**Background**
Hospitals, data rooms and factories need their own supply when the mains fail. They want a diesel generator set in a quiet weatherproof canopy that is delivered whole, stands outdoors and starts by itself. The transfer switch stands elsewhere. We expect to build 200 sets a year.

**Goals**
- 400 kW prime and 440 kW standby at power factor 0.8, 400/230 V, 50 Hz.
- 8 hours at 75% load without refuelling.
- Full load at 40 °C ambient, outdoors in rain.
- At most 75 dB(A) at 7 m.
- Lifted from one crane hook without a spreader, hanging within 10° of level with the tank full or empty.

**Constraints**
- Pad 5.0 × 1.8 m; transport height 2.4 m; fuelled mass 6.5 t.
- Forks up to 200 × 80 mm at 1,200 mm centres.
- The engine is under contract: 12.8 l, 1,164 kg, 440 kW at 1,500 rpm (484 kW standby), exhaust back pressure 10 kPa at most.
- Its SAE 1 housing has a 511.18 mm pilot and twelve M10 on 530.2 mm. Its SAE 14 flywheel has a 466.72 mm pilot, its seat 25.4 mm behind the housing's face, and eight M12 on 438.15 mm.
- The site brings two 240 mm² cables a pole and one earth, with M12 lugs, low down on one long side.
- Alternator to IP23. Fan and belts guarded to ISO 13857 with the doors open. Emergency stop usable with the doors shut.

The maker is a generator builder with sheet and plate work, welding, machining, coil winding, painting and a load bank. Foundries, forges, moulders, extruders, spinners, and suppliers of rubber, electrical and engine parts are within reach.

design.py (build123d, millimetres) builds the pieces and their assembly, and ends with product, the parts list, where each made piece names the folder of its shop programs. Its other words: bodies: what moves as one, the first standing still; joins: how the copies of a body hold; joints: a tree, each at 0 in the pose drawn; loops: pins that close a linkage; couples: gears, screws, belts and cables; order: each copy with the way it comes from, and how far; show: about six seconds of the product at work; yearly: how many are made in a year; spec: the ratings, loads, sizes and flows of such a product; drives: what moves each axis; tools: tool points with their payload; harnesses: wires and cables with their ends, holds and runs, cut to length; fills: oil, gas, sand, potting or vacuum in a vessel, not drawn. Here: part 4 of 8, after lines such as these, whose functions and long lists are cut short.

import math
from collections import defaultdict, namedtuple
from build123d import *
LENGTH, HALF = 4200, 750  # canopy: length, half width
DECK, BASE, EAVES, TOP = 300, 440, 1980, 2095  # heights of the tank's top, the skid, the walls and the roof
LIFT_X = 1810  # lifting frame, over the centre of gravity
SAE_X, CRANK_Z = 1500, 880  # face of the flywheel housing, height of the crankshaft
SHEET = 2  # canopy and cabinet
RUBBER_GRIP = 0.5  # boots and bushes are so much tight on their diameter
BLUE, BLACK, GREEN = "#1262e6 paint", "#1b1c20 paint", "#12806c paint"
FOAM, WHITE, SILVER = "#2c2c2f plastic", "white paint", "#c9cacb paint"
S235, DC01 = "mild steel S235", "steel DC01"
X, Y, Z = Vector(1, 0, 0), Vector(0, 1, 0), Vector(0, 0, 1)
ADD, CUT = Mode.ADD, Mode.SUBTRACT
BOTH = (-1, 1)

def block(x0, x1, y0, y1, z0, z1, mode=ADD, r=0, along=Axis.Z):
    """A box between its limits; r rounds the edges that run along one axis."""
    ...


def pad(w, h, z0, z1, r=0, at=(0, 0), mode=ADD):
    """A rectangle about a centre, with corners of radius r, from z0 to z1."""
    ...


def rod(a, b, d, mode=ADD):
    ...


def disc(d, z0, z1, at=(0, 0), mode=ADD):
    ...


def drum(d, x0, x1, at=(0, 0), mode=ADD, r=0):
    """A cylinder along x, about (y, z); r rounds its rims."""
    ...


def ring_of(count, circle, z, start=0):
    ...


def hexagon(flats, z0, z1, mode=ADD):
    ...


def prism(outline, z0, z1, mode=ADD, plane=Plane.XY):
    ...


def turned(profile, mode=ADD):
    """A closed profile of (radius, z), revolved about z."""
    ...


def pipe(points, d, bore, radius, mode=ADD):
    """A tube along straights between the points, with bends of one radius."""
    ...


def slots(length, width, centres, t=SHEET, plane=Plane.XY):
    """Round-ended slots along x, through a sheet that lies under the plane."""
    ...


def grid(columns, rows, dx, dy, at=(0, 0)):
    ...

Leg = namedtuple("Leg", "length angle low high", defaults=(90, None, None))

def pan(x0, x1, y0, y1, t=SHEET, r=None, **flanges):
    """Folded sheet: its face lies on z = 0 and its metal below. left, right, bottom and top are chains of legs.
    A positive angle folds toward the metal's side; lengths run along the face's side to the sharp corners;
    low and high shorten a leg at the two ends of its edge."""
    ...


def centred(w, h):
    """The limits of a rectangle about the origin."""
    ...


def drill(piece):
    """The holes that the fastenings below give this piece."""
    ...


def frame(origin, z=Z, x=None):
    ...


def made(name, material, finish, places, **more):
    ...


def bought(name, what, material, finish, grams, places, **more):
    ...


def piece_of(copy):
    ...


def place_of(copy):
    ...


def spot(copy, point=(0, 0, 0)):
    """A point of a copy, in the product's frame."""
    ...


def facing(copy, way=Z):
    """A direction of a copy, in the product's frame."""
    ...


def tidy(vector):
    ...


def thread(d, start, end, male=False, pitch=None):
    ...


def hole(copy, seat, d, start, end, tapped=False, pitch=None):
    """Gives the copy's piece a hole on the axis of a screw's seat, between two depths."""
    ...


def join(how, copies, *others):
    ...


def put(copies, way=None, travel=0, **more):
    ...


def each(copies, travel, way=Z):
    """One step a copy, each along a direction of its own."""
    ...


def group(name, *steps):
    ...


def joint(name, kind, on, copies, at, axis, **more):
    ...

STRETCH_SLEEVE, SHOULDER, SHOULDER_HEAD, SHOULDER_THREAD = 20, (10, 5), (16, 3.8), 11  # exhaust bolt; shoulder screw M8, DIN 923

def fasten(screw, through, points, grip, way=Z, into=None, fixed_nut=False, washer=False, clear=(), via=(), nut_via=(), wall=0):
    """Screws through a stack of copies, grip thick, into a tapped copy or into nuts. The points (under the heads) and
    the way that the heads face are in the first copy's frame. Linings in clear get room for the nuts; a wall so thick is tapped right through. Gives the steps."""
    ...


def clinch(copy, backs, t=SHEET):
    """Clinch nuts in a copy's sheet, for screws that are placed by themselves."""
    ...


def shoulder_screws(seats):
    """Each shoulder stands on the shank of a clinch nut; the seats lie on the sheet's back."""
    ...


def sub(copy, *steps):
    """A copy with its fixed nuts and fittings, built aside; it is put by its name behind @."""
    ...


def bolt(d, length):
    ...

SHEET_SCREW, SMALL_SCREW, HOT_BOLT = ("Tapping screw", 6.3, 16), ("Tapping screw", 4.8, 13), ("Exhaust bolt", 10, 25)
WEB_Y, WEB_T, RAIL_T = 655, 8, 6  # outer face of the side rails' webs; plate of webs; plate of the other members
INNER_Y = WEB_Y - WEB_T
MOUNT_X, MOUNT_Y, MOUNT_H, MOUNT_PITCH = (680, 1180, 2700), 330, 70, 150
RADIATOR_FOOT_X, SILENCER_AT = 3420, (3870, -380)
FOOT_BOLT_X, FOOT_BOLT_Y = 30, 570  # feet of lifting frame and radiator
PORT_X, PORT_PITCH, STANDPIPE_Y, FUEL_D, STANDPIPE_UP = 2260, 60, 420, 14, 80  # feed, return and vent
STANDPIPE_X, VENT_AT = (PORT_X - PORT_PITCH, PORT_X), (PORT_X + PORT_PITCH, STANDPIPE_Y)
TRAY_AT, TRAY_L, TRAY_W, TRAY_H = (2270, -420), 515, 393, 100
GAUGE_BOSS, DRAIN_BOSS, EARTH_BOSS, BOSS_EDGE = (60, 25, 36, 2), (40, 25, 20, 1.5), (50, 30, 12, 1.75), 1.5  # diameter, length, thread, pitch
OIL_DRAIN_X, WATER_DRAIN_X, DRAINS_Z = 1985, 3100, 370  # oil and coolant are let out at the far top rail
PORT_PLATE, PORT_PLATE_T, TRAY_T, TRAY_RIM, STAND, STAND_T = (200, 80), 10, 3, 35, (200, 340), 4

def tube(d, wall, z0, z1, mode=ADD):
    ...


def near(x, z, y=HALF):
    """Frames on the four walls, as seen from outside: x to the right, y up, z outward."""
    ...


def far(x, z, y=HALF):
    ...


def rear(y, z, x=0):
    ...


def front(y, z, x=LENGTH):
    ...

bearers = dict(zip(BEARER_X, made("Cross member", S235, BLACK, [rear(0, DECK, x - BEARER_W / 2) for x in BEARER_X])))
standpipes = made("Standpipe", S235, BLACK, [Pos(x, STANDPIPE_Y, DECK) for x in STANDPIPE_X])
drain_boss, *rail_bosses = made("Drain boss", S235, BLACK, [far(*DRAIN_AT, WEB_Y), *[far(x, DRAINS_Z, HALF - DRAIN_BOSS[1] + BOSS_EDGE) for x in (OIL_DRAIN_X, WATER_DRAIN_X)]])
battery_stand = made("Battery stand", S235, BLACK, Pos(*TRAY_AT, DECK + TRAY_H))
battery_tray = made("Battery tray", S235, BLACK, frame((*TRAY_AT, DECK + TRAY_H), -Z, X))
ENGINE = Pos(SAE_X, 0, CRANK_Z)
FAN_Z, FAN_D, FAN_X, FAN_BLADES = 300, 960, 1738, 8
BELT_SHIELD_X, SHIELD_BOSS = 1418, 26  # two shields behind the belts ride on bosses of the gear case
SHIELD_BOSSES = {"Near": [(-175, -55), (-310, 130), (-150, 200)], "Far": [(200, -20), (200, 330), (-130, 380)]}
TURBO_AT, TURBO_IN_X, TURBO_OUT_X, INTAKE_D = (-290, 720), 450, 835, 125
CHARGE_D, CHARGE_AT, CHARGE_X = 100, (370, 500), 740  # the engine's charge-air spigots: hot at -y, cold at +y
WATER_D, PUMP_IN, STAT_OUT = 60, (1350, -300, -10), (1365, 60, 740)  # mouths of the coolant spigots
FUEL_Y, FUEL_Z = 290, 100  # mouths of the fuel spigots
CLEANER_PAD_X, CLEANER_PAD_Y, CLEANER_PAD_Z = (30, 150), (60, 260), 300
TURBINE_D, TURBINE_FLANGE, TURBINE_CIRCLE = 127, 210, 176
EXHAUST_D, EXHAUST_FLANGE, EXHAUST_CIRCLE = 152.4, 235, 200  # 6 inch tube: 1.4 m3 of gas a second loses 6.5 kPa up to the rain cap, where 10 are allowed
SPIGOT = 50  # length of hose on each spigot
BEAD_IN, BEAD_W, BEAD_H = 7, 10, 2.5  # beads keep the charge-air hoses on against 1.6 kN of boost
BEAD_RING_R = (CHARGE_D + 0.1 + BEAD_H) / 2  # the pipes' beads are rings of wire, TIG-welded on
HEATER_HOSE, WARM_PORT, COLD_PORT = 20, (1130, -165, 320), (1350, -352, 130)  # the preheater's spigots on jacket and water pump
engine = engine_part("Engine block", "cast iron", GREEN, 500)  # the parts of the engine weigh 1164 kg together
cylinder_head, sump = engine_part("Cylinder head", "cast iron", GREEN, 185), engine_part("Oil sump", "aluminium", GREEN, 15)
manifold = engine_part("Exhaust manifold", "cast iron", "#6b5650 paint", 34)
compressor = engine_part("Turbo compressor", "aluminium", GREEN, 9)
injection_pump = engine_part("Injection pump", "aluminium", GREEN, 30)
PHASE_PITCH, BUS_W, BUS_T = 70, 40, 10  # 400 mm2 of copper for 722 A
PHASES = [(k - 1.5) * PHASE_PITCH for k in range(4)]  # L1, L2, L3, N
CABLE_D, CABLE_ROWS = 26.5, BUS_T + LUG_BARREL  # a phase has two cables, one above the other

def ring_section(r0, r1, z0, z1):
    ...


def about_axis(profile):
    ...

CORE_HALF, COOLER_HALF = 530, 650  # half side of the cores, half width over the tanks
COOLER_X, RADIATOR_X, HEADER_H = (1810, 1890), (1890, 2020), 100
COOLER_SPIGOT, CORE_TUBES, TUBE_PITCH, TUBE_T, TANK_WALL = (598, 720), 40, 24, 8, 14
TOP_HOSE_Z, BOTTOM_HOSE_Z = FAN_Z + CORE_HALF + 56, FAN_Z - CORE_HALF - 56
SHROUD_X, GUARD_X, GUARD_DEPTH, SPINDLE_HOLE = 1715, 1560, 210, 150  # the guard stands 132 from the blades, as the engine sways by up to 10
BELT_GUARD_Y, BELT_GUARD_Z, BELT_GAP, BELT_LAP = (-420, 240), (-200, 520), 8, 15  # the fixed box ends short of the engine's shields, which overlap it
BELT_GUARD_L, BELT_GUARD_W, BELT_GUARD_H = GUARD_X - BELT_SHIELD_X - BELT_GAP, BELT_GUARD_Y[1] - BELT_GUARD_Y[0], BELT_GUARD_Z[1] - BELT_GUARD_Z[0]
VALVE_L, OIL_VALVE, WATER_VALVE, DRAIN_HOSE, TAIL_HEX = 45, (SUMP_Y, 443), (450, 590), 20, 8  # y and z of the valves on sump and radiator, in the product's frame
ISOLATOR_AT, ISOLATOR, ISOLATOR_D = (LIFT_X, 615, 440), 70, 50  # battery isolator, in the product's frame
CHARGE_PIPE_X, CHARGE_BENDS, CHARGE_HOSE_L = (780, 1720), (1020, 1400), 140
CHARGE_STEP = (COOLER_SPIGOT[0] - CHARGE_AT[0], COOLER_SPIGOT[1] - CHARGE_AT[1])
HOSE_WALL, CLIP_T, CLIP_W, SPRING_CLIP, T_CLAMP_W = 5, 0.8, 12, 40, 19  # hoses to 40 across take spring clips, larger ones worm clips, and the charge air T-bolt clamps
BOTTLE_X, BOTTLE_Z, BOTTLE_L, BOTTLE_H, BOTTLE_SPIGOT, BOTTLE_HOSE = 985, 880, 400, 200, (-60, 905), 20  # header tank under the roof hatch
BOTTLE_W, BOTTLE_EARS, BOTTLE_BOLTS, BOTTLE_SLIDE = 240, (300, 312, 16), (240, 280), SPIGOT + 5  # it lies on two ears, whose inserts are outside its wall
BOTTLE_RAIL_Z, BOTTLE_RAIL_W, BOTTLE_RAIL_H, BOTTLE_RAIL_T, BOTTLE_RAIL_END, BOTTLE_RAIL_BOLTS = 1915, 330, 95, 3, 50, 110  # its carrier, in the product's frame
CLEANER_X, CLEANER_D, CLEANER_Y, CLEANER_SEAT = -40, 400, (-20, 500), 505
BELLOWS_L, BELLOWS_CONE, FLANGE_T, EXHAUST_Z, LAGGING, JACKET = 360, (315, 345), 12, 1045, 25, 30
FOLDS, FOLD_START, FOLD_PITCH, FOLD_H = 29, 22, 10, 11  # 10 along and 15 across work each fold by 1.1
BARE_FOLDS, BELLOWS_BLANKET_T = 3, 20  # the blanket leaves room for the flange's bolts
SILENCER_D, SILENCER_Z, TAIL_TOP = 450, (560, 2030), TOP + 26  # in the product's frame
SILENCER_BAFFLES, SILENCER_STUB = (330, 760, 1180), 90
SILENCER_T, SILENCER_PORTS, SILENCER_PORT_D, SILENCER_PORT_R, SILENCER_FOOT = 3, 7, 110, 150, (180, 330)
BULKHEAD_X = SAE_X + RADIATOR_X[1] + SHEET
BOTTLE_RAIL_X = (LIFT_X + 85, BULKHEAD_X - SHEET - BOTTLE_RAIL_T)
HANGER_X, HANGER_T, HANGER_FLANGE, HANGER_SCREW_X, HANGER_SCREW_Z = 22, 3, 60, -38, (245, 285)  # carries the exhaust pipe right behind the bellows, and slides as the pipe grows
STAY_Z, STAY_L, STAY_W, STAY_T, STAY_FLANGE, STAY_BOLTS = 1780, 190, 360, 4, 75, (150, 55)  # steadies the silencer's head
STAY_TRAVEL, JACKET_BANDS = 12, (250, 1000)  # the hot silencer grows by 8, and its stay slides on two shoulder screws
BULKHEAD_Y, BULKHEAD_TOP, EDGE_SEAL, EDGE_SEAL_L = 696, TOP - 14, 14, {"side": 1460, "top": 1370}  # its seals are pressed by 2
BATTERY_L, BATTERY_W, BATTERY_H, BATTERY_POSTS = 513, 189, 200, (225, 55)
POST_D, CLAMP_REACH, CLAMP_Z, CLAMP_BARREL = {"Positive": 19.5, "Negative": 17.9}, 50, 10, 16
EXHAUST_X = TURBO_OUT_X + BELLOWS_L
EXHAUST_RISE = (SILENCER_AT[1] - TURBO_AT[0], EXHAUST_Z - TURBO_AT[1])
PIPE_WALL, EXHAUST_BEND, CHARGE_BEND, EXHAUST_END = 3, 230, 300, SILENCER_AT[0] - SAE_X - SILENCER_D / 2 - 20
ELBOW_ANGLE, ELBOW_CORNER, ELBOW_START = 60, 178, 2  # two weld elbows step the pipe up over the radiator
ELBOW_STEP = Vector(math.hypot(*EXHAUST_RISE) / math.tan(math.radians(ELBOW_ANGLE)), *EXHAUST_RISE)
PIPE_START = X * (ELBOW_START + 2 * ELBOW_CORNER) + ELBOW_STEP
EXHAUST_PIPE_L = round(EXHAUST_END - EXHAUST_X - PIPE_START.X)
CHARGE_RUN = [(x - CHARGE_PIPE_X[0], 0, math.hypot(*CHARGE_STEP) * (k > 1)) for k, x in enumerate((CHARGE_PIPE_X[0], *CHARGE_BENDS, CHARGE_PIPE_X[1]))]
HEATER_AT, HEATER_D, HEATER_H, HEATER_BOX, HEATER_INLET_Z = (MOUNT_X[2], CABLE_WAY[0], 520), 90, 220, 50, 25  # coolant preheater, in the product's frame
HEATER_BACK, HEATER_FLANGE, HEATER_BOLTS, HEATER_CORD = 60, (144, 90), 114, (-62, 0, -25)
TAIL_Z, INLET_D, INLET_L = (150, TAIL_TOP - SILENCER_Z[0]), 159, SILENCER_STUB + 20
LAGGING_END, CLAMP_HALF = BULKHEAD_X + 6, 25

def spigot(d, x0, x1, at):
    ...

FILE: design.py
def hose(points, bore, radius=0, wall=HOSE_WALL):
    with BuildPart() as p:
        pipe(points, bore + 2 * wall, bore, radius)
    return p.part


def elbow_to_radiator(mouth, way, z):
    return [(*mouth[:2], mouth[2] - way * SPIGOT), (*mouth[:2], z), (RADIATOR_X[0] - 2, mouth[1], z)]


TOP_HOSE, BOTTOM_HOSE = elbow_to_radiator(STAT_OUT, 1, TOP_HOSE_Z), elbow_to_radiator(PUMP_IN, -1, BOTTOM_HOSE_Z)
HEADER_HOSE = [(BOTTLE_X + BOTTLE_L / 2 + 2, *BOTTLE_SPIGOT), (RADIATOR_X[0] - 2, *BOTTLE_SPIGOT)]
INTAKE_HOSE = [(TURBO_IN_X + SPIGOT, *TURBO_AT), (CLEANER_X, *TURBO_AT), (CLEANER_X, CLEANER_Y[0] - 2, TURBO_AT[1])]
CHARGE_HOSE = [(0, 0, 0), (CHARGE_HOSE_L - 2, 0, 0)]
FUEL_FOOT = DECK + STANDPIPE_UP - SPIGOT - CRANK_Z
FUEL_HOSE = [(0, FUEL_Y, FUEL_Z + SPIGOT - 2), (0, FUEL_Y, -60), (0, STANDPIPE_Y, -330), (0, STANDPIPE_Y, FUEL_FOOT)]
TAIL_Y = HALF + BOSS_EDGE - DRAIN_BOSS[1] - TAIL_HEX - 2
OIL_HOSE = [(OIL_DRAIN_X, y, z) for y, z in ((OIL_VALVE[0] + VALVE_L + 2, OIL_VALVE[1]), (400, OIL_VALVE[1]), (550, DRAINS_Z), (TAIL_Y, DRAINS_Z))]
WATER_HOSE = [(SAE_X + RADIATOR_X[0] - VALVE_L - 2, *WATER_VALVE), (WATER_DRAIN_X, *WATER_VALVE), (WATER_DRAIN_X, WATER_VALVE[0], DRAINS_Z), (WATER_DRAIN_X, TAIL_Y, DRAINS_Z)]
WARM_END, COLD_END = [tuple((ENGINE * Pos(port)).position - Y * 2) for port in (WARM_PORT, COLD_PORT)]
WARM_HOSE = [(*HEATER_AT[:2], HEATER_AT[2] + HEATER_H + 2), (*HEATER_AT[:2], 900), (WARM_END[0], -440, WARM_END[2]), WARM_END]
COLD_HOSE = [COLD_END, (COLD_END[0], HEATER_AT[1], COLD_END[2]), *[(HEATER_AT[0] + u, HEATER_AT[1], HEATER_AT[2] + HEATER_INLET_Z) for u in (200, HEATER_D / 2 + 2)]]


def make_top_hose():
    return hose(TOP_HOSE, WATER_D, 100)


def make_bottom_hose():
    return hose(BOTTOM_HOSE, WATER_D, 100)


def make_header_hose():
    return hose(HEADER_HOSE, BOTTLE_HOSE)


def make_intake_hose():
    return hose(INTAKE_HOSE, INTAKE_D, 160)


def make_charge_hose():
    return hose(CHARGE_HOSE, CHARGE_D)


def make_fuel_hose():
    return hose(FUEL_HOSE, FUEL_D, 250)


def make_oil_drain_hose():
    return hose(OIL_HOSE, DRAIN_HOSE, 150)


def make_coolant_drain_hose():
    return hose(WATER_HOSE, DRAIN_HOSE, 100)


def make_heater_outlet_hose():
    return hose(WARM_HOSE, HEATER_HOSE, 120)


def make_heater_inlet_hose():
    return hose(COLD_HOSE, HEATER_HOSE, 90)


def make_coolant_heater():
    """Cold coolant enters at its foot; warmed, it rises into the engine's jacket."""
    r, (w, h) = HEATER_D / 2, HEATER_FLANGE
    vessel = lambda wall: about_axis([(r - wall, 2 * wall), (r - wall, HEATER_H - 25 - wall, 12), (HEATER_HOSE / 2 - wall, HEATER_H - wall), (HEATER_HOSE / 2 - wall, HEATER_H + SPIGOT + 2)])
    with BuildPart() as p:
        turned(vessel(0))
        block(-20, 20, 0, HEATER_BACK, (HEATER_H - h) / 2, (HEATER_H + h) / 2)
        block(-w / 2, w / 2, HEATER_BACK - 5, HEATER_BACK, (HEATER_H - h) / 2, (HEATER_H + h) / 2, r=20, along=Axis.Y)
        spigot(HEATER_HOSE, r - 3, r + SPIGOT + 2, (0, HEATER_INLET_Z))
        turned(vessel(3), CUT)
        pipe([(0, -22, 0), (0, -22, HEATER_H - 50), (0, 22, HEATER_H - 50), (0, 22, 0)], 9, 0, 20)  # element
        pad(HEATER_D - 10, HEATER_D - 10, -HEATER_BOX, 0, 12)  # thermostat and terminals
        drum(20, HEATER_CORD[0], 0, HEATER_CORD[1:], r=3)
        drill("Coolant heater")
    return p.part


def make_heater_bracket():
    w, h = HEATER_FLANGE
    with BuildPart() as p:
        pan(-w / 2, w / 2, STAND_T, HEATER_AT[2] - BASE + (HEATER_H + h) / 2, STAND_T, bottom=[Leg(FOOT_BOLT_Y + HEATER_AT[1] + HEATER_BACK + 25, -90)])
        drill("Heater bracket")
    return p.part


def hose_nipple(body):
    """Thread M20 x 1.5, hexagon and spigot."""
    disc(DRAIN_HOSE, -10, body + SPIGOT + 2)
    hexagon(30, 0, body)


def make_hose_tail():
    with BuildPart() as p:
        hose_nipple(TAIL_HEX)
        disc(DRAIN_HOSE - 6, -10, TAIL_HEX + SPIGOT + 2, mode=CUT)
    return p.part


def make_drain_valve():
    with BuildPart() as p:
        hose_nipple(VALVE_L)
        disc(DRAIN_HOSE - 6, -10, VALVE_L + SPIGOT + 2, mode=CUT)
        with Locations((0, 0, VALVE_L / 2)):
            rod((0, 10, 0), (0, 26, 0), 16)
            rod((0, 0, 0), (0, 26, 0), 8.1, CUT)
            Sphere(11.55, mode=CUT)
    return p.part


def make_drain_lever():
    """With stem and ball; it is shut when it stands across the flow."""
    with BuildPart() as p:
        Sphere(11.5, rotation=(0, 90, 0))
        rod((0, 0, 0), (0, 30, 0), 8)
        block(-8, 55, 26.2, 30, -8, 8, r=7, along=Axis.Y)
        drum(DRAIN_HOSE - 6, -12, 12, mode=CUT)
    return p.part


def make_hose_clip(d):
    half = CLIP_W / 2
    with BuildPart() as p:
        tube(d + 2 * CLIP_T, CLIP_T, -half, half)
        if d > SPRING_CLIP:
            block(-10, 10, d / 2 + 0.3, d / 2 + 10, -half, half, r=4, along=Axis.X)  # worm housing
        else:
            for s in BOTH:  # ears
                block(s * 3, s * (3 + CLIP_T), d / 2, d / 2 + 8, -half, half)
    return p.part


def make_charge_clamp():
    r, half = CHARGE_D / 2 + HOSE_WALL, T_CLAMP_W / 2
    with BuildPart() as p:
        tube(2 * (r + CLIP_T), CLIP_T, -half, half)
        with Locations(*grid(2, 1, 28, 0, (0, r + 4))):  # the band's loops round the T and the trunnion
            disc(10.5, -half, half)
        drum(6, -14, 48, (r + 5, 0))
        with Locations(frame((19, r + 5, 0), X)):
            hexagon(10, 0, 8)
    return p.part


def make_charge_pipe():
    with BuildPart() as p:
        pipe(CHARGE_RUN, CHARGE_D, CHARGE_D - 2 * PIPE_WALL, CHARGE_BEND)
    return p.part


def make_bead_ring():
    with BuildPart() as p:
        Torus(BEAD_RING_R, BEAD_H / 2)
    return p.part


def make_header_tank():
    with BuildPart() as p:
        pad(BOTTLE_L, BOTTLE_W, 0, BOTTLE_H, 30)
        fillet(p.edges().group_by(Axis.Z)[-1], 25)
        with Locations((0, 0, BOTTLE_RAIL_Z - CRANK_Z - BOTTLE_Z)):
            pad(*BOTTLE_EARS[:2], 0, BOTTLE_EARS[2], 15)
        turned([(0, BOTTLE_H), (28, BOTTLE_H), (28, BOTTLE_H + 62), (38, BOTTLE_H + 62), (38, BOTTLE_H + 80), (0, BOTTLE_H + 80)])  # neck and pressure cap
        pad(BOTTLE_L - 10, BOTTLE_W - 10, 16, BOTTLE_H - 15, 25, mode=CUT)
        disc(46, BOTTLE_H - 15, BOTTLE_H + 62, mode=CUT)
        spigot(BOTTLE_HOSE, BOTTLE_L / 2, BOTTLE_L / 2 + SPIGOT + 2, (BOTTLE_SPIGOT[0], BOTTLE_SPIGOT[1] - BOTTLE_Z))
        drill("Header tank")
    return p.part


def make_header_tank_carrier():
    """A channel from the lifting beam to the bulkhead, free of the engine; the tank drops through its window, and slides into its hose."""
    side = [Leg(BOTTLE_RAIL_H)]
    with BuildPart() as p:
        pan(*BOTTLE_RAIL_X, -BOTTLE_RAIL_W / 2, BOTTLE_RAIL_W / 2, BOTTLE_RAIL_T, bottom=side, top=side, right=[Leg(BOTTLE_RAIL_END, -90, 20, 20)])
        pad(BOTTLE_L + BOTTLE_SLIDE + 6, BOTTLE_W + 6, 0, -BOTTLE_RAIL_T, 30, (SAE_X + BOTTLE_X - BOTTLE_SLIDE / 2, 0), CUT)
        drill("Header tank carrier")
    return p.part

def make_air_cleaner():
    """Its axis is z; the paper element's room is open from the inlet slots to the outlet."""
    r, length, seat = CLEANER_D / 2, CLEANER_Y[1] - CLEANER_Y[0], TURBO_AT[1] - CLEANER_SEAT
    with BuildPart() as p:
        turned([(0, -SPIGOT - 2), (INTAKE_D / 2, -SPIGOT - 2), (INTAKE_D / 2, 0), (r - 15, 0), (r, 15), (r, length - 70), (r + 8, length - 70), (r + 8, length - 45), (r - 25, length), (0, length)])
        for z in (90, 250):  # straps
            disc(CLEANER_D + 6, z, z + 30)
        block(-50, 80, -seat, -150, 80, 290)
        disc(CLEANER_D - 10, 20, length - 60, mode=CUT)
        disc(INTAKE_D - 6, -SPIGOT - 2, 20, mode=CUT)
        with PolarLocations(r, 18):
            block(-12, 12, -14, 14, 320, 420, CUT)
        drill("Air cleaner")
    return p.part


def make_air_cleaner_bracket():
    half = (CLEANER_PAD_Y[1] - CLEANER_PAD_Y[0]) / 2
    with BuildPart() as p:
        pan(-half, half, 0, CLEANER_SEAT - CLEANER_PAD_Z - RAIL_T, RAIL_T, bottom=[Leg(CLEANER_PAD_X[1] - CLEANER_PAD_X[0])], top=[Leg(150, -90)])
        drill("Air cleaner bracket")
    return p.part


def make_exhaust_bellows():
    """A cone behind its folds widens to the pipe."""
    r, wide, end = TURBINE_D / 2, EXHAUST_D / 2, BELLOWS_L - FLANGE_T
    folds = [(r + out, FOLD_START + k * FOLD_PITCH + z) for k in range(FOLDS) for out, z in ((0, 0), (FOLD_H, 2), (FOLD_H, 5), (0, 7))]
    cone = list(zip((r, wide), BELLOWS_CONE))
    with BuildPart() as p:
        turned(about_axis([(TURBINE_FLANGE / 2, 0), (TURBINE_FLANGE / 2, FLANGE_T), (r, FLANGE_T), *folds, *cone, (wide, end), (EXHAUST_FLANGE / 2, end), (EXHAUST_FLANGE / 2, BELLOWS_L)]))
        turned(about_axis([(u - 2, z) for u, z in ((r, 0), *cone, (wide, BELLOWS_L))]), CUT)
        drill("Exhaust bellows")
    return p.part


def make_bellows_blanket():
    """Its hems are laced down between the folds."""
    r, crest = TURBINE_D / 2 + FOLD_H / 2, TURBINE_D / 2 + FOLD_H
    start, end = [FOLD_START + k * FOLD_PITCH for k in (BARE_FOLDS, FOLDS)]
    with BuildPart() as p:
        turned(ring_section(r, crest + BELLOWS_BLANKET_T, start - 4, end + 1))
        disc(2 * crest, start + 1, end - 4, mode=CUT)
    return p.part


def make_exhaust_hanger():
    """About the pipe's axis; its flange lies on the side of the header tank's carrier."""
    side, low, top = -BOTTLE_RAIL_W / 2 - TURBO_AT[0], HANGER_SCREW_Z[0] - 22, HANGER_SCREW_Z[1] + 22
    half, foot = 55, 30
    with BuildPart() as p:
        pan(-half, side, foot, top, HANGER_T, right=[Leg(HANGER_FLANGE, low=low - foot)])
        prism([(-half, EXHAUST_D / 2), (half, top), (-half, top)], 0, -HANGER_T, CUT)
        prism([(EXHAUST_D / 2 + 10, foot), (side, foot), (side, low - foot)], 0, -HANGER_T, CUT)
        disc(EXHAUST_D, 0, -HANGER_T, mode=CUT)
        slots(SHOULDER[0] + STAY_TRAVEL, SHOULDER[0] + 0.5, [(2 - STAY_TRAVEL / 2, v) for v in HANGER_SCREW_Z], HANGER_T, Plane((side, 0, HANGER_SCREW_X), -Z, X))
    return p.part


def make_exhaust_flange():
    with BuildPart() as p:
        disc(EXHAUST_FLANGE, 0, FLANGE_T)
        disc(EXHAUST_D + 0.4, 0, FLANGE_T, mode=CUT)
        drill("Exhaust flange")
    return p.part


def exhaust_run(start, end):
    first = X * (ELBOW_START + ELBOW_CORNER)
    return [X * start, first, first + ELBOW_STEP, Vector(end - EXHAUST_X, *EXHAUST_RISE)]


def make_exhaust_elbow():
    with BuildPart() as p:
        pipe([(0, 0, 0), X * ELBOW_CORNER, X * ELBOW_CORNER + ELBOW_STEP / 2], EXHAUST_D, EXHAUST_D - 2 * PIPE_WALL, EXHAUST_BEND)
    return p.part


def make_exhaust_pipe():
    with BuildPart() as p:
        tube(EXHAUST_D, PIPE_WALL, 0, EXHAUST_PIPE_L)
    return p.part


def make_exhaust_lagging():
    return hose(exhaust_run(30, LAGGING_END - SAE_X), EXHAUST_D, EXHAUST_BEND, LAGGING)


def make_silencer_shell():
    with BuildPart() as p:
        tube(SILENCER_D, SHEET, SILENCER_T, SILENCER_Z[1] - SILENCER_Z[0] - SILENCER_T)
        drum(INLET_D + 0.4, -SILENCER_D, 0, (0, CRANK_Z + EXHAUST_Z - SILENCER_Z[0]), CUT)
    return p.part


def silencer_disc(d, bore, ports=0):
    with BuildPart() as p:
        disc(d, 0, SILENCER_T)
        disc(bore, 0, SILENCER_T, mode=CUT)
        if ports:
            with PolarLocations(SILENCER_PORT_R, ports):
                disc(SILENCER_PORT_D, 0, SILENCER_T, mode=CUT)
    return p.part


def make_silencer_floor():
    return silencer_disc(SILENCER_D, 6)  # water drains here


def make_silencer_lid():
    return silencer_disc(SILENCER_D, EXHAUST_D + 0.4)


def make_silencer_baffle():
    return silencer_disc(SILENCER_D - 2 * SHEET - 0.4, EXHAUST_D + 0.4, SILENCER_PORTS)


def make_tail_pipe():
    """The gas sinks through four chambers, and rises through this pipe from the lowest."""
    with BuildPart() as p:
        tube(EXHAUST_D, PIPE_WALL, *TAIL_Z)
    return p.part


def make_silencer_inlet():
    with BuildPart() as p:
        tube(INLET_D, PIPE_WALL, 0, INLET_L)
    return p.part


def make_silencer_foot():
    leg = [Leg(SILENCER_Z[0] - BASE)]
    with BuildPart() as p:
        pan(*centred(*SILENCER_FOOT), STAY_T, left=leg, right=leg)
        drill("Silencer foot")
    return p.part


def make_silencer_stay():
    with BuildPart() as p:
        pan(0, STAY_L, -STAY_W / 2, STAY_W / 2, STAY_T, left=[Leg(STAY_FLANGE)])
        disc(SILENCER_D, 0, -STAY_T, (SILENCER_AT[0] - BULKHEAD_X, 0), CUT)
        drum(INLET_D + 2 * JACKET + 10, 0, STAY_T, (0, STAY_Z - CRANK_Z - EXHAUST_Z), CUT)
        slots(SHOULDER[0] + STAY_TRAVEL, SHOULDER[0] + 0.5, grid(1, 2, 0, 2 * STAY_BOLTS[0]), STAY_T, Plane((0, 0, STAY_TRAVEL / 2 - 2 - STAY_BOLTS[1]), Z, -X))
    return p.part


def make_silencer_jacket():
    """Sewn to fit round shell, ends, inlet and clamp."""
    r, high, inlet = SILENCER_D / 2, SILENCER_Z[1] - SILENCER_Z[0], (0, CRANK_Z + EXHAUST_Z - SILENCER_Z[0])
    start, clamp_end, stay = LAGGING_END - SILENCER_AT[0], CLAMP_HALF - SILENCER_STUB - r, STAY_Z - SILENCER_Z[0]
    with BuildPart() as p:
        turned(about_axis([(r + JACKET, -JACKET, JACKET), (r + JACKET, high + JACKET, 15)]))
        drum(INLET_D + 2 * JACKET, start, 0, inlet)
        turned(about_axis([(10, -JACKET), (10, 0), (r, 0), (r, high), (EXHAUST_D / 2, high), (EXHAUST_D / 2, high + JACKET)]), CUT)
        drum(INLET_D + 4, start, 0, inlet, CUT)
        block(start, clamp_end, -13, 13, inlet[1], inlet[1] + INLET_D / 2 + 23, CUT)
        block(start, 0, -STAY_W / 2, STAY_W / 2, stay, stay + STAY_T, CUT)
        with Locations(*grid(2, 1, SILENCER_FOOT[0] - STAY_T, 0)):
            pad(STAY_T, SILENCER_FOOT[1], -JACKET, 0, mode=CUT)
    return p.part


def make_exhaust_clamp():
    """A stepped band over the slip joint."""
    small, large, half = EXHAUST_D / 2, INLET_D / 2, CLAMP_HALF
    with BuildPart() as p:
        turned([(small, -half), (small + 2, -half), (small + 2, -4), (large + 2, -2), (large + 2, half), (large, half), (large, 0), (small, 0)])
        block(-12, 12, large + 0.5, large + 22, -22, 22)
    return p.part


RAIN_PIVOT = EXHAUST_D / 2 + 12
RAIN_HEEL = 8.4  # it lands in the collar's fork, and stops the flap short of upright


def make_rain_cap_collar():
    with BuildPart() as p:
        tube(EXHAUST_D + 4, 2, -18, -2)
        block(-20, 20, EXHAUST_D / 2 + 0.5, RAIN_PIVOT + 7, -18, 4)
        block(-10.2, 10.2, EXHAUST_D / 2, RAIN_PIVOT + 7, -10, 4, CUT)
        drum(5, -15, 15, (RAIN_PIVOT, -2))
    return p.part


def make_rain_cap_flap():
    with BuildPart() as p:
        disc(EXHAUST_D, 0, 2)
        block(-10, 10, 0, RAIN_PIVOT + RAIN_HEEL, 0, 3)
        drum(11, -10, 10, (RAIN_PIVOT, -2))
        drum(5.2, -10, 10, (RAIN_PIVOT, -2), CUT)
    return p.part


def make_bulkhead():
    with BuildPart() as p:
        block(-BULKHEAD_Y, BULKHEAD_Y, BASE + 12, BULKHEAD_TOP, 0, -SHEET)
        block(-INNER_Y + 2, INNER_Y - 2, DECK + 2, BASE + 12, 0, -SHEET)
        pad(2 * CORE_HALF, 2 * CORE_HALF, 0, -SHEET, 10, (0, CRANK_Z + FAN_Z), CUT)
        disc(EXHAUST_D + 2 * LAGGING + 6, 0, -SHEET, (SILENCER_AT[1], CRANK_Z + EXHAUST_Z), CUT)
        drill("Bulkhead")
    return p.part


def make_edge_seal(length):
    with BuildPart() as p:
        block(-length / 2, length / 2, -12, 3, -SHEET - 3, 3, r=2, along=Axis.X)
        drum(12, -length / 2, length / 2, (EDGE_SEAL - 6, -SHEET / 2))
        drum(8, -length / 2, length / 2, (EDGE_SEAL - 6, -SHEET / 2), CUT)
        block(-length / 2, length / 2, -12, 0, -SHEET, 0, CUT)
    return p.part


def battery_post(d, mode=ADD):
    """Battery post + or -, taper 1 in 9."""
    turned([(0, 0), (d / 2, 0), (d / 2 - 17 / 18, 17), (0, 17)], mode)


def make_battery():
    with BuildPart() as p:
        pad(BATTERY_L - 10, BATTERY_W - 6, 0, BATTERY_H - 25, 8)
        pad(BATTERY_L, BATTERY_W, BATTERY_H - 25, BATTERY_H, 8)
        for s, d in zip(BOTH, POST_D.values()):
            with Locations((BATTERY_POSTS[0], s * BATTERY_POSTS[1], BATTERY_H)):
                battery_post(d)
    return p.part


def make_post_clamp(pole):
    with BuildPart() as p:
        block(-30, 18, -15, 15, 2, 17, r=10)
        drum(CLAMP_BARREL, 12, CLAMP_REACH, (0, CLAMP_Z))
        drum(11.5, CLAMP_REACH - 1, CLAMP_REACH, (0, CLAMP_Z), CUT)
        rod((-20, -21, CLAMP_Z), (-20, 21, CLAMP_Z), 12)  # pinch bolt
        block(-14, 0, -1.5, 1.5, 2, 17, CUT)
        battery_post(POST_D[pole], CUT)
    return p.part


def make_terminal_boot():
    """Covers a positive clamp, and grips its barrel."""
    with BuildPart() as p:
        block(-34, 22, -25, 25, 1, 22, r=8)
        fillet(p.edges().group_by(Axis.Z)[-1], 3)
        drum(CLAMP_BARREL + 3, 20, CLAMP_REACH - 4, (0, CLAMP_Z))
        block(-32, 20, -23, 23, 0, 20, CUT, 6)
        drum(CLAMP_BARREL - RUBBER_GRIP, 20, CLAMP_REACH, (0, CLAMP_Z), CUT)
    return p.part


def make_battery_clamp():
    with BuildPart() as p:
        pan(-170, 170, -35, 35, 3, bottom=[Leg(22)], top=[Leg(22)])
        drill("Battery clamp")
    return p.part


def make_isolator_bracket():
    with BuildPart() as p:
        pan(-45, 45, BASE - ISOLATOR_AT[1], 45, 4, bottom=[Leg(210)])
        disc(24, 0, -4, mode=CUT)
        drill("Isolator bracket")
    return p.part


def make_isolator_case():
    with BuildPart() as p:
        pad(ISOLATOR, ISOLATOR, -4 - ISOLATOR_D, -4, 8)
        disc(22, -4, 10)
        disc(12.1, -20, 10, mode=CUT)
        drill("Isolator case")
    return p.part


def make_isolator_knob():
    with BuildPart() as p:
        disc(12, -19.9, 12)
        disc(40, 10.1, 18)
        pad(14, 60, 14, 36, 6)
    return p.part


CLIPS = []


def clip(around, d, at, way, place):
    seat = place * frame(at, way, Z.cross(way) if abs(way.Z) < 0.5 else X * way.Z)
    if piece_of(around) == "Charge hose":  # the T-bolt lies on top, with its nut toward the door
        side = math.copysign(1, seat.position.Y)
        seat = frame(seat.position, X * side, Y * side)
    kind, grams = ("T-bolt", 90) if piece_of(around) == "Charge hose" else ("worm drive", 12 + d // 4) if d > SPRING_CLIP else ("spring band", 1 + d // 4)
    CLIPS.append(bought(f"Hose clip {d:.0f}", f"{kind} hose clip for {d:.0f} mm", "stainless steel 304", "stainless steel", grams, seat, flexible=True))
    join("clamp", around, CLIPS[-1])


def hosed(name, what, finish, points, bore, ends, place=ENGINE, material="rubber EPDM"):
    """A hose pushed onto two spigots, with a clip at each end."""
    points = [Vector(p) for p in points]
    grams = round(0.0038 * HOSE_WALL * (bore + HOSE_WALL) * sum((b - a).length for a, b in zip(points, points[1:])))
    its = bought(name, what, material, finish, grams, place)
    for a, b in (points[:2], points[:-3:-1]):
        clip(its, bore + 2 * HOSE_WALL, a + (b - a).normalized() * 22, (b - a).normalized(), place)
    join("press", its, ends)
    return its


COOLING_UNIT = "cooling pack for 440 kW: radiator and charge-air cooler, cores 1060 x 1060"
radiator = bought("Radiator", COOLING_UNIT, "aluminium", BLACK, 125000, ENGINE)
cooler = bought("Charge air cooler", COOLING_UNIT, "aluminium", BLACK, 45000, ENGINE)
shroud = made("Fan shroud", DC01, BLACK, ENGINE * rear(0, FAN_Z, SHROUD_X))
fan_guards = made("Fan guard", DC01, BLACK, [ENGINE * rear(0, FAN_Z, GUARD_X) * Rot(0, 0, a) for a in (0, 180)])
belt_guards = made("Belt guard", DC01, BLACK, [ENGINE * frame((GUARD_X, y, sum(BELT_GUARD_Z) / 2), Y * -s, X) for s, y in zip(BOTH, BELT_GUARD_Y)])
belt_floor, belt_cover = made("Belt cover", DC01, BLACK, [ENGINE * frame((GUARD_X, sum(BELT_GUARD_Y) / 2, z), Z * s, X) for s, z in zip(BOTH, BELT_GUARD_Z)])
belt_shields = [made(f"{side} belt shield", DC01, BLACK, ENGINE * front(0, 0, BELT_SHIELD_X)) for side in SHIELD_BOSSES]
charge_pipes = made("Charge pipe", "aluminium 5052-H32", "aluminium", [ENGINE * frame((CHARGE_PIPE_X[0], s * CHARGE_AT[0], CHARGE_AT[1]), (0, s * CHARGE_STEP[0], CHARGE_STEP[1]), X) for s in BOTH])
bead_rings = {its: made("Bead ring", "aluminium 5052-H32", "aluminium", [place_of(its) * frame(Vector(CHARGE_RUN[end]) - out * BEAD_IN, out) for end, out in ((0, -X), (-1, X))]) for its in charge_pipes}
for its, pair in bead_rings.items():
    join("weld", pair, its)
bottle = bought("Header tank", "coolant header tank 18 l with 0.7 bar cap and four brass inserts M8 in its ears", "PP", "#e4e0cf plastic", 2900, ENGINE * Pos(BOTTLE_X, 0, BOTTLE_Z))
bottle_carrier = made("Header tank carrier", S235, BLACK, Pos(0, 0, BOTTLE_RAIL_Z))
cleaner = bought("Air cleaner", "dry air cleaner 400 x 520 with paper element, 32 m3/min", "steel", BLACK, 14000, ENGINE * far(CLEANER_X, TURBO_AT[1], CLEANER_Y[0]))
cleaner_bracket = made("Air cleaner bracket", S235, BLACK, ENGINE * rear(sum(CLEANER_PAD_Y) / 2, CLEANER_PAD_Z, CLEANER_PAD_X[0]))
bellows = bought("Exhaust bellows", f"flanged two-ply exhaust bellows DN125 to DN150 x {BELLOWS_L} with gaskets, 40 axial, 25 lateral", "stainless steel 304", "stainless steel", 7000, ENGINE * frame((TURBO_OUT_X, *TURBO_AT), X, Y))
exhaust_flange = made("Exhaust flange", S235, SILVER, ENGINE * frame((EXHAUST_X, *TURBO_AT), X, Y))
elbows = bought("Exhaust elbow", f"weld elbow {EXHAUST_D:g} x {PIPE_WALL}, {ELBOW_ANGLE} degrees, R {EXHAUST_BEND}, with straight ends", S235, SILVER, 3850,
                [ENGINE * Pos(EXHAUST_X, *TURBO_AT) * its for its in (Pos(ELBOW_START, 0, 0), Location(PIPE_START, X.cross(ELBOW_STEP), 180))])
exhaust_pipe = made("Exhaust pipe", S235, SILVER, ENGINE * Pos(EXHAUST_X, *TURBO_AT) * frame(PIPE_START, X, Y))
bellows_blanket = bought("Bellows blanket", "laced insulating blanket for a bellows DN125, 20 thick, 750 C", "glass fibre felt", "#dcdad2 plastic", 450, place_of(bellows))
hanger = made("Exhaust hanger", S235, SILVER, ENGINE * front(*TURBO_AT, EXHAUST_X + HANGER_X))
hanger_seats = [place_of(hanger) * frame((BOTTLE_RAIL_T - BOTTLE_RAIL_W / 2 - TURBO_AT[0], v, HANGER_SCREW_X), -X) for v in HANGER_SCREW_Z]
lagging = bought("Exhaust lagging", "mineral wool lagging in glass cloth, 25 thick, 750 C", "glass fibre felt", "#dcdad2 plastic", 2200, ENGINE * Pos(EXHAUST_X, *TURBO_AT))
SILENCER = Pos(*SILENCER_AT, SILENCER_Z[0])
SILENCER_MOUTH = frame((SILENCER_AT[0] - SILENCER_D / 2 - SILENCER_STUB, SILENCER_AT[1], CRANK_Z + EXHAUST_Z), X, Y)
silencer, silencer_floor = made("Silencer shell", DC01, SILVER, SILENCER), made("Silencer floor", DC01, SILVER, SILENCER)
silencer_lid = made("Silencer lid", DC01, SILVER, Pos(*SILENCER_AT, SILENCER_Z[1] - SILENCER_T))
silencer_baffles = made("Silencer baffle", DC01, "steel", [SILENCER * Pos(0, 0, z) * Rot(0, 0, 30 * k) for k, z in enumerate(SILENCER_BAFFLES)])
tail_pipe, silencer_inlet = made("Tail pipe", S235, "#77797c paint", SILENCER), made("Silencer inlet", S235, SILVER, SILENCER_MOUTH)
silencer_foot = made("Silencer foot", S235, SILVER, frame((*SILENCER_AT, BASE), -Z, X))
silencer_stay = made("Silencer stay", S235, SILVER, frame((BULKHEAD_X, SILENCER_AT[1], STAY_Z), -Z, X))
jacket = bought("Silencer jacket", "mineral wool jacket in glass cloth, 30 thick, 750 C", "glass fibre felt", "#dcdad2 plastic", 10500, SILENCER)
stay_seats = [front(SILENCER_AT[1] + s * STAY_BOLTS[0], STAY_Z + STAY_BOLTS[1], BULKHEAD_X - SHEET) for s in BOTH]
stay_screws, hanger_screws = shoulder_screws(stay_seats), shoulder_screws(hanger_seats)
exhaust_clamp = bought("Exhaust clamp", "stepped exhaust band clamp 152 / 159", "stainless steel 304", "stainless steel", 450, SILENCER_MOUTH)
rain_cap = [bought(f"Rain cap {part}", "exhaust rain cap for 152 pipe, with clamp", "steel", "#77797c paint", 250, Pos(*SILENCER_AT, TAIL_TOP)) for part in ("collar", "flap")]
bulkhead = made("Bulkhead", DC01, BLACK, front(0, 0, BULKHEAD_X))
edge_seals = [bought(f"Bulkhead {edge} seal", f"self-adhesive edge seal with bulb 12, {EDGE_SEAL_L[edge]} long", "rubber EPDM", "black rubber", round(0.15 * EDGE_SEAL_L[edge]), place_of(bulkhead) * Pos(*at, 0) * Rot(0, 0, turn))
              for edge, at, turn in (("top", (0, BULKHEAD_TOP), 0), *[("side", (s * BULKHEAD_Y, (BASE + EAVES) / 2), -90 * s) for s in BOTH])]
join("glue", edge_seals, bulkhead)
clinch(bulkhead, [seat * Rot(180, 0, 0) for seat in stay_seats])
clinch(bottle_carrier, [seat * Rot(180, 0, 0) for seat in hanger_seats], BOTTLE_RAIL_T)
batteries = bought("Battery", "lead-acid starter battery 12 V 150 Ah, 513 x 189 x 217", "PP", "black plastic", 38000, [place_of(battery_stand) * Pos(0, s * (BATTERY_W / 2 + 4.5), 3) * Rot(0, 0, 180) for s in BOTH])
post_clamps = [[bought(f"{pole} clamp", f"battery post clamp, {pole.lower()}, crimp barrel 70 mm2", "brass", "tin", 140, place_of(battery) * Pos(BATTERY_POSTS[0], s * BATTERY_POSTS[1], BATTERY_H) * Rot(0, 0, turn))
                for s, pole, turn in zip(BOTH, POST_D, turns)] for battery, turns in zip(batteries, ((0, 180), (0, 0)))]
boots = bought("Terminal boot", "insulating boot for a battery post clamp", "rubber EPDM", "#d8281e rubber", 20, [place_of(positive) for positive, _ in post_clamps])
for battery, its, boot in zip(batteries, post_clamps, boots):
    join("clamp", its, battery)
    join("press", boot, its[0])
battery_clamp = made("Battery clamp", S235, BLACK, frame((*TRAY_AT, DECK + TRAY_H + 3 + BATTERY_H), -Z, X))
isolator_bracket = made("Isolator bracket", S235, BLACK, near(*ISOLATOR_AT))
ISOLATOR_UNIT = "battery isolator switch 24 V 250 A, 1250 A for 30 s"
isolator, isolator_knob = bought("Isolator case", ISOLATOR_UNIT, "PA6 with copper", "black plastic", 420, near(*ISOLATOR_AT)), bought("Isolator knob", ISOLATOR_UNIT, "PA6", "red plastic", 32, near(*ISOLATOR_AT))
VALVE_UNIT, NIPPLE = "drain ball valve M20 x 1.5 with spigot for hose 20", [thread(20, (0, 0, 0), (0, 0, -10), True, 1.5)]
drain_valves = bought("Drain valve", VALVE_UNIT, "brass", "brass", 330, [far(OIL_DRAIN_X, *OIL_VALVE[::-1]), rear(*WATER_VALVE, SAE_X + RADIATOR_X[0])], threads=NIPPLE)
drain_levers = bought("Drain lever", VALVE_UNIT, "steel", "red paint", 60, [place_of(valve) * Pos(0, 0, VALVE_L / 2) for valve in drain_valves])
hose_tails = bought("Hose tail", "hose tail M20 x 1.5 for hose 20", "brass", "brass", 130, [place_of(boss) * Rot(0, 180, 0) for boss in rail_bosses], threads=NIPPLE)
for valve, host in zip(drain_valves, (sump, radiator)):
    hole(host, place_of(valve), 20, 0, 14, True, 1.5)
drain_hoses = [hosed("Oil drain hose", "oil hose 20", "black rubber", OIL_HOSE, DRAIN_HOSE, [drain_valves[0], hose_tails[0]], Pos(), "rubber NBR"),
               hosed("Coolant drain hose", "oil and coolant hose 20", "black rubber", WATER_HOSE, DRAIN_HOSE, [drain_valves[1], hose_tails[1]], Pos(), "rubber NBR")]
heater = bought("Coolant heater", "thermosiphon coolant heater 230 V 2000 W with thermostat 40 C and thermal cut-out, IP44", "aluminium", "aluminium", 1700, Pos(HEATER_AT))
heater_bracket = made("Heater bracket", S235, BLACK, near(HEATER_AT[0], BASE, -HEATER_AT[1] - HEATER_BACK))
heater_hoses = [hosed(f"Heater {end} hose", f"moulded coolant hose 20, heater {end}", "black rubber", run, HEATER_HOSE, [heater, engine], Pos()) for end, run in (("inlet", COLD_HOSE), ("outlet", WARM_HOSE))]
top_hose = hosed("Top hose", "coolant elbow hose 60", "black rubber", TOP_HOSE, WATER_D, [cylinder_head, radiator])
bottom_hose = hosed("Bottom hose", "coolant elbow hose 60, long", "black rubber", BOTTOM_HOSE, WATER_D, [engine, radiator])
header_hose = hosed("Header hose", "coolant hose 20", "black rubber", HEADER_HOSE, BOTTLE_HOSE, [bottle, radiator])
header_clips = CLIPS[-2:]
intake_hose = hosed("Intake hose", "air intake elbow hose 125", "black rubber", INTAKE_HOSE, INTAKE_D, [compressor, cleaner])
fuel_hoses = [hosed("Fuel hose", "diesel fuel hose 14", "black rubber", FUEL_HOSE, FUEL_D, [injection_pump, its], ENGINE * Pos(x - SAE_X, 0, 0), "rubber NBR") for x, its in zip(STANDPIPE_X, standpipes)]
charge_hoses = [[hosed("Charge hose", "silicone charge-air hose 100, four plies of aramid", "#c8281e rubber", CHARGE_HOSE, CHARGE_D, [its, end], ENGINE * Pos(x, s * y, z), "silicone")
                 for x, (y, z), end in ((CHARGE_X - SPIGOT, CHARGE_AT, source), (COOLER_X[0] - CHARGE_HOSE_L, COOLER_SPIGOT, cooler))]
                for s, its, source in zip(BOTH, charge_pipes, (compressor, cylinder_head))]
join("weld", elbows[0], exhaust_flange, hanger, elbows[1])
join("weld", exhaust_pipe, elbows[1])
for at in exhaust_run(40, RADIATOR_X[1] - 40)[::3]:
    clip(lagging, EXHAUST_D + 2 * LAGGING, at, X, place_of(lagging))
for z in JACKET_BANDS:
    clip(jacket, SILENCER_D + 2 * JACKET, (0, 0, z), Z, SILENCER)
join("weld", silencer, silencer_floor, silencer_lid, silencer_inlet, silencer_stay)
join("weld", tail_pipe, silencer_baffles, silencer_lid)
join("weld", silencer_floor, silencer_foot)
join("clamp", exhaust_clamp, exhaust_pipe, silencer_inlet)
join("clamp", rain_cap[0], tail_pipe)
joint("rain cap", "hinge", "frame", rain_cap[1], spot(rain_cap[1], (0, RAIN_PIVOT, -2)), -X, range=[0, 80], holds_by="load")
joint("battery isolator", "hinge", "frame", isolator_knob, spot(isolator_knob), -Y, range=[0, 90], holds_by=[isolator, isolator_knob])
for title, valve, lever in zip(("oil drain", "coolant drain"), drain_valves, drain_levers):
    joint(title, "hinge", "frame", lever, spot(lever), -Z, range=[0, 90], holds_by=[valve, lever])


BATTERY_STEPS = [
    put(batteries, Z, 300), put([battery_clamp, [negative for _, negative in post_clamps]], Z, 100),
    [[sub(positive, each(boot, 60, X)), put("@" + positive, Z, 100)] for (positive, _), boot in zip(post_clamps, boots)],
    fasten(bolt(8, 220), [battery_clamp, battery_tray], [(s * 140, 0, -3) for s in BOTH], BATTERY_H + 6, -Z, fixed_nut=True),
    sub(isolator_bracket, put(isolator, Y, 60), put(isolator_knob, -Y, 40), fasten(("Pan screw", 5, 10), isolator_bracket, [(*at, 0) for at in grid(2, 2, 54, 54)], 4, into=isolator)),
    put("@" + isolator_bracket, Z, 300),
    fasten(bolt(12, 30), [isolator_bracket, bearers[LIFT_X]], [(0, BASE + 4 - ISOLATOR_AT[1], MOUNT_Y + s * MOUNT_PITCH / 2 - ISOLATOR_AT[2]) for s in BOTH], 4 + RAIL_T, Y, fixed_nut=True, via=[X * 100]),
]
SERVICES_STEPS = [
    put(fuel_hoses, Y, 300),
    put(cleaner_bracket, Z, 100), fasten(bolt(12, 30), cleaner_bracket, [(s * 60, RAIL_T, -70) for s in BOTH], RAIL_T, Y, into=engine),
    put(intake_hose, -X, 100), put(cleaner, Y, 500),
    fasten(bolt(8, 16), cleaner_bracket, [(s * 60, CLEANER_SEAT - CLEANER_PAD_Z - RAIL_T, z) for s in BOTH for z in (45, 125)], RAIL_T, -Y, into=cleaner),
    put(top_hose, Z, 100), put(bottom_hose, -Z, 60),
    group("cooling pack", put([radiator, cooler]), put(shroud, -X, 100),
          [fasten(bolt(8, 16), shroud, [(u, s * CORE_HALF, SHROUD_X - COOLER_X[0] - 22) for u in (-450, 0, 450)], SHEET, Y * s, into=cooler) for s in BOTH]),
    put("@cooling pack", X, 900),
    fasten(bolt(12, 30), [radiator, bearers[RADIATOR_FOOT_X]], [(*at, BASE - CRANK_Z + 8) for at in grid(2, 2, 2 * FOOT_BOLT_X, 2 * FOOT_BOLT_Y, (RADIATOR_FOOT_X - SAE_X, 0))], 8 + RAIL_T, fixed_nut=True),
    [put(guard, path=[tidy(X * -20), tidy(facing(guard, X) * 700)]) for guard in fan_guards],
    [fasten(SHEET_SCREW, guard, [(u, s * (CORE_HALF + SHEET), 16 - GUARD_DEPTH) for u in (220, 480)], SHEET, Y * s, into=shroud) for guard in fan_guards for s in BOTH],
    [[put(its, Y * s, 800), fasten(bolt(8, 16), its, [(*at, 0) for at in bosses], SHEET, into=engine)] for s, its, bosses in zip(BOTH, belt_shields, SHIELD_BOSSES.values())],
    put(belt_floor, Y, 900), each(belt_guards, 800, -Z),
    [fasten(SHEET_SCREW, guard, [(-SHEET, s * 280, -19) for s in BOTH], SHEET, -X, into=half) for guard, half in zip(belt_guards, fan_guards)],
    put(belt_cover, path=[tidy(Z * 50), tidy(Y * 900)]),
    [fasten(SHEET_SCREW, guard, [(u, s * k * (BELT_GUARD_H / 2 - 17), -SHEET) for u in (-40, 20 - BELT_GUARD_L)], SHEET, -Z, into=lid)
     for s, guard in zip(BOTH, belt_guards) for k, lid in zip(BOTH, (belt_floor, belt_cover))],
    put([drain_valves[0], drain_levers[0]], path=[tidy(Y * 250), tidy(Z * 150), tidy(Y * 400)]), put([drain_valves[1], drain_levers[1]], -X, 100),
    each(hose_tails, 100), put(drain_hoses, -X, 60),
    sub(heater_bracket, put(heater, -Y, 50), fasten(bolt(8, 20), [heater, heater_bracket], [(s * HEATER_BOLTS / 2, HEATER_BACK - 5, HEATER_H / 2) for s in BOTH], 5 + STAND_T, -Y)),
    put("@" + heater_bracket, -Y, 400),
    fasten(bolt(12, 30), [heater_bracket, bearers[HEATER_AT[0]]], [(s * FOOT_BOLT_X, STAND_T, FOOT_BOLT_Y + spot(heater_bracket).Y) for s in BOTH], STAND_T + RAIL_T, Y, fixed_nut=True),
    [put(its, way, 100) for its, way in zip(heater_hoses, (X, -Y))],
    put(bellows, Z, 300), [fasten(HOT_BOLT, bellows, [at], FLANGE_T, into=manifold) for at in ring_of(4, TURBINE_CIRCLE, FLANGE_T)],
    group("exhaust", put(exhaust_pipe), [put(its, -X, 50) for its in elbows[::-1]], put(hanger, -X, 50), put(exhaust_flange, -X, 50), put(lagging, in_place="wound")), put("@exhaust", Z, 500),
    [fasten(HOT_BOLT, bellows, [at], FLANGE_T, -Z, into=exhaust_flange, via=[Y * -300] * (at[1] < -1)) for at in ring_of(4, EXHAUST_CIRCLE, BELLOWS_L - FLANGE_T)],
    [[sub(its, each(bead_rings[its], 20), put(pair[0], -X, 60), put(pair[1], X, 60)), put("@" + its, Y * s, 500)] for s, its, pair in zip(BOTH, charge_pipes, charge_hoses)],
    sub(bulkhead), put("@" + bulkhead, path=[tidy(X * 130), tidy(Z * 1800)]), each(edge_seals, 100, Y),
    fasten(bolt(8, 16), bulkhead, [(*at, 0) for at in grid(2, 3, CORE_HALF + COOLER_HALF, 500, (0, CRANK_Z + FAN_Z))], SHEET, into=radiator),
    group("silencer", put(tail_pipe), [put(b, Z, 2000) for b in silencer_baffles], put(silencer_lid, Z, 200), put(silencer, -Z, 1500),
          put(silencer_floor, -Z, 50), put([silencer_inlet, silencer_stay], -X, 100), put(silencer_foot, -Z, 50)),
    put(exhaust_clamp, X, 150), put("@silencer", X, 600),
    fasten(bolt(12, 30), [silencer_foot, bearers[SILENCER_AT[0]]], [(0, s * (-SILENCER_AT[1] - MOUNT_Y + MOUNT_PITCH / 2), -4) for s in BOTH], 4 + RAIL_T, -Z, fixed_nut=True),
    put(stay_screws, X, 18), put([jacket, bellows_blanket], in_place="wound"), put([its for its in CLIPS if its not in header_clips], in_place="opened"),
]

# ================================================================ Cabinet: breaker and controls above, busbar trunk below; only its fascia shows
CABINET_X, CABINET_Z, CABINET_BACK, CABINET_FRONT = (800, 1690), (1000, 1940), -390, -650
TRUNK_X, TRUNK_BACK, LIP = (170, CABINET_X[1]), -440, 25
PLATE_Y, PLATE_X, PLATE_Z = -530, (830, 1660), (1060, 1925)  # mounting plate
PARTITION_X, PLATE_STEP = 1345, 1760  # controls lie left of the partition, live bars right of it, where the plate ends lower
CT_WAY, STOP_WAY, TAP_WAY, SENSE_WAY = 1270, 1405, 1560, 1872  # heights at which wires pass the partition
NOTCH, NOTCH_R = (45, 76), 8  # depth and width of the two upper ways, which have edge trim
SENSE_FUSE_V, SENSE_FUSE_D, SENSE_FUSE_L, SENSE_FUSE_STUD, SENSE_TERMINAL = 95, 22, 54, 9, (0, 16, 32)  # on the line stubs
FASCIA_X, FASCIA_Z, FASCIA_OPENING, FASCIA_FLANGE = (852, 1343), (1442, 1936), (858, 1325, 1450, 1925), 15  # the fascia is a door, within the control door's opening
FASCIA_Y, PIANO_X, PIANO_D, PIANO_L, PIANO_LEAF, PIANO_KNUCKLES = CABINET_FRONT - 2 * SHEET, 848, 7, 450, 22, 9

LOCK_AT, LOCK_L, LOCK_CAM, FASCIA_BOND_AT = (1292, 1875), 18, 48, (950, 1908)
LEDGE_X, LEDGE_Z, LEDGE_D = (945, 1200), 1490, 40  # carries the wires behind the fascia
BREAKER_COVER, BREAKER_OPENING, BREAKER_COVER_Z = (304, 480), (290, 450), 1672
BREAKER_AT, BREAKER_W, BREAKER_H, BREAKER_D, BREAKER_PAD, PAD_H = (1500, 1590), 280, 275, 115, 120, 40
POLE_X = [BREAKER_AT[0] + y for y in PHASES]
BUS_Y, BAR_END = PLATE_Y - PAD_H, 20  # back of the risers; bar end 40: holes of 13.5, 20 from the end and 40 on
FLAP_X, FLAP_W, FLAP_Z, FLAP_R = 422, 345, (600, 905), 5  # the cable opening in the wall
EARTH_PITCH, SITE_WINDOW, SITE_SCREWS, SITE_SCREW_V = 56, 306, 322, (-22, 48)  # the earth lies beside N; lugs and screws are all in line with the wall's opening
DROP_X = FLAP_X - EARTH_PITCH / 2 + 4  # off the middle, so that the lugs of L1 clear the steel window by 10
SITE_WAYS = [DROP_X - FLAP_X + u for u in (*PHASES, PHASES[-1] + EARTH_PITCH)]  # L1, L2, L3, N, PE
RUN_Z, RUN_L, POSTS_AT, POST_H = [910 - k * PHASE_PITCH for k in range(4)], BREAKER_AT[0] - DROP_X + 2 * BAR_END, (100, 980), 50
RUN_Y, RISER_CRANK = TRUNK_BACK - SHEET - POST_H, 955  # back of the output bars; height at which the risers step back to them
PALM_Z, PALM_L, STEADY, STEADY_Z = 640, 95, (300, 65), 658  # the site's lugs lie level on the droppers' palms, in line with the wall's slot
SHIELD_TOP, GROMMET_D = 888, CABLE_D + 3.5
SITE_HOLES = [*[(u, s * CABLE_ROWS / 2) for u in SITE_WAYS[:-1] for s in BOTH], (SITE_WAYS[-1], CABLE_ROWS / 2)]
TRIM_T, TRIM_LAP = 2, 6  # rubber over the cut edges that cables pass
SHOE, SHOE_BOLTS = (130, 200), (40, 175)  # an angle stiffens the trunk's floor and back over the cross member
CONDUIT_D, CONDUIT_BEND, CONDUIT_X, CONDUIT_CLIP_Z = 32, 100, 620, 820  # takes the site's 230 V and remote start from the cable opening to the controls
CONDUIT_RUN = [(CABINET_X[0], -570, 1420), *[(CONDUIT_X, y, z) for y, heights in ((-570, (1420, 1260)), (CABINET_FRONT - SHEET - CONDUIT_D / 2 - 1, (1060, 760))) for z in heights]]
EARTH_BUSH, EARTH_WAYS = (25, 18), ((950, 530), (885, -615))  # hole and bore; in the trunk's back and the cabinet's floor
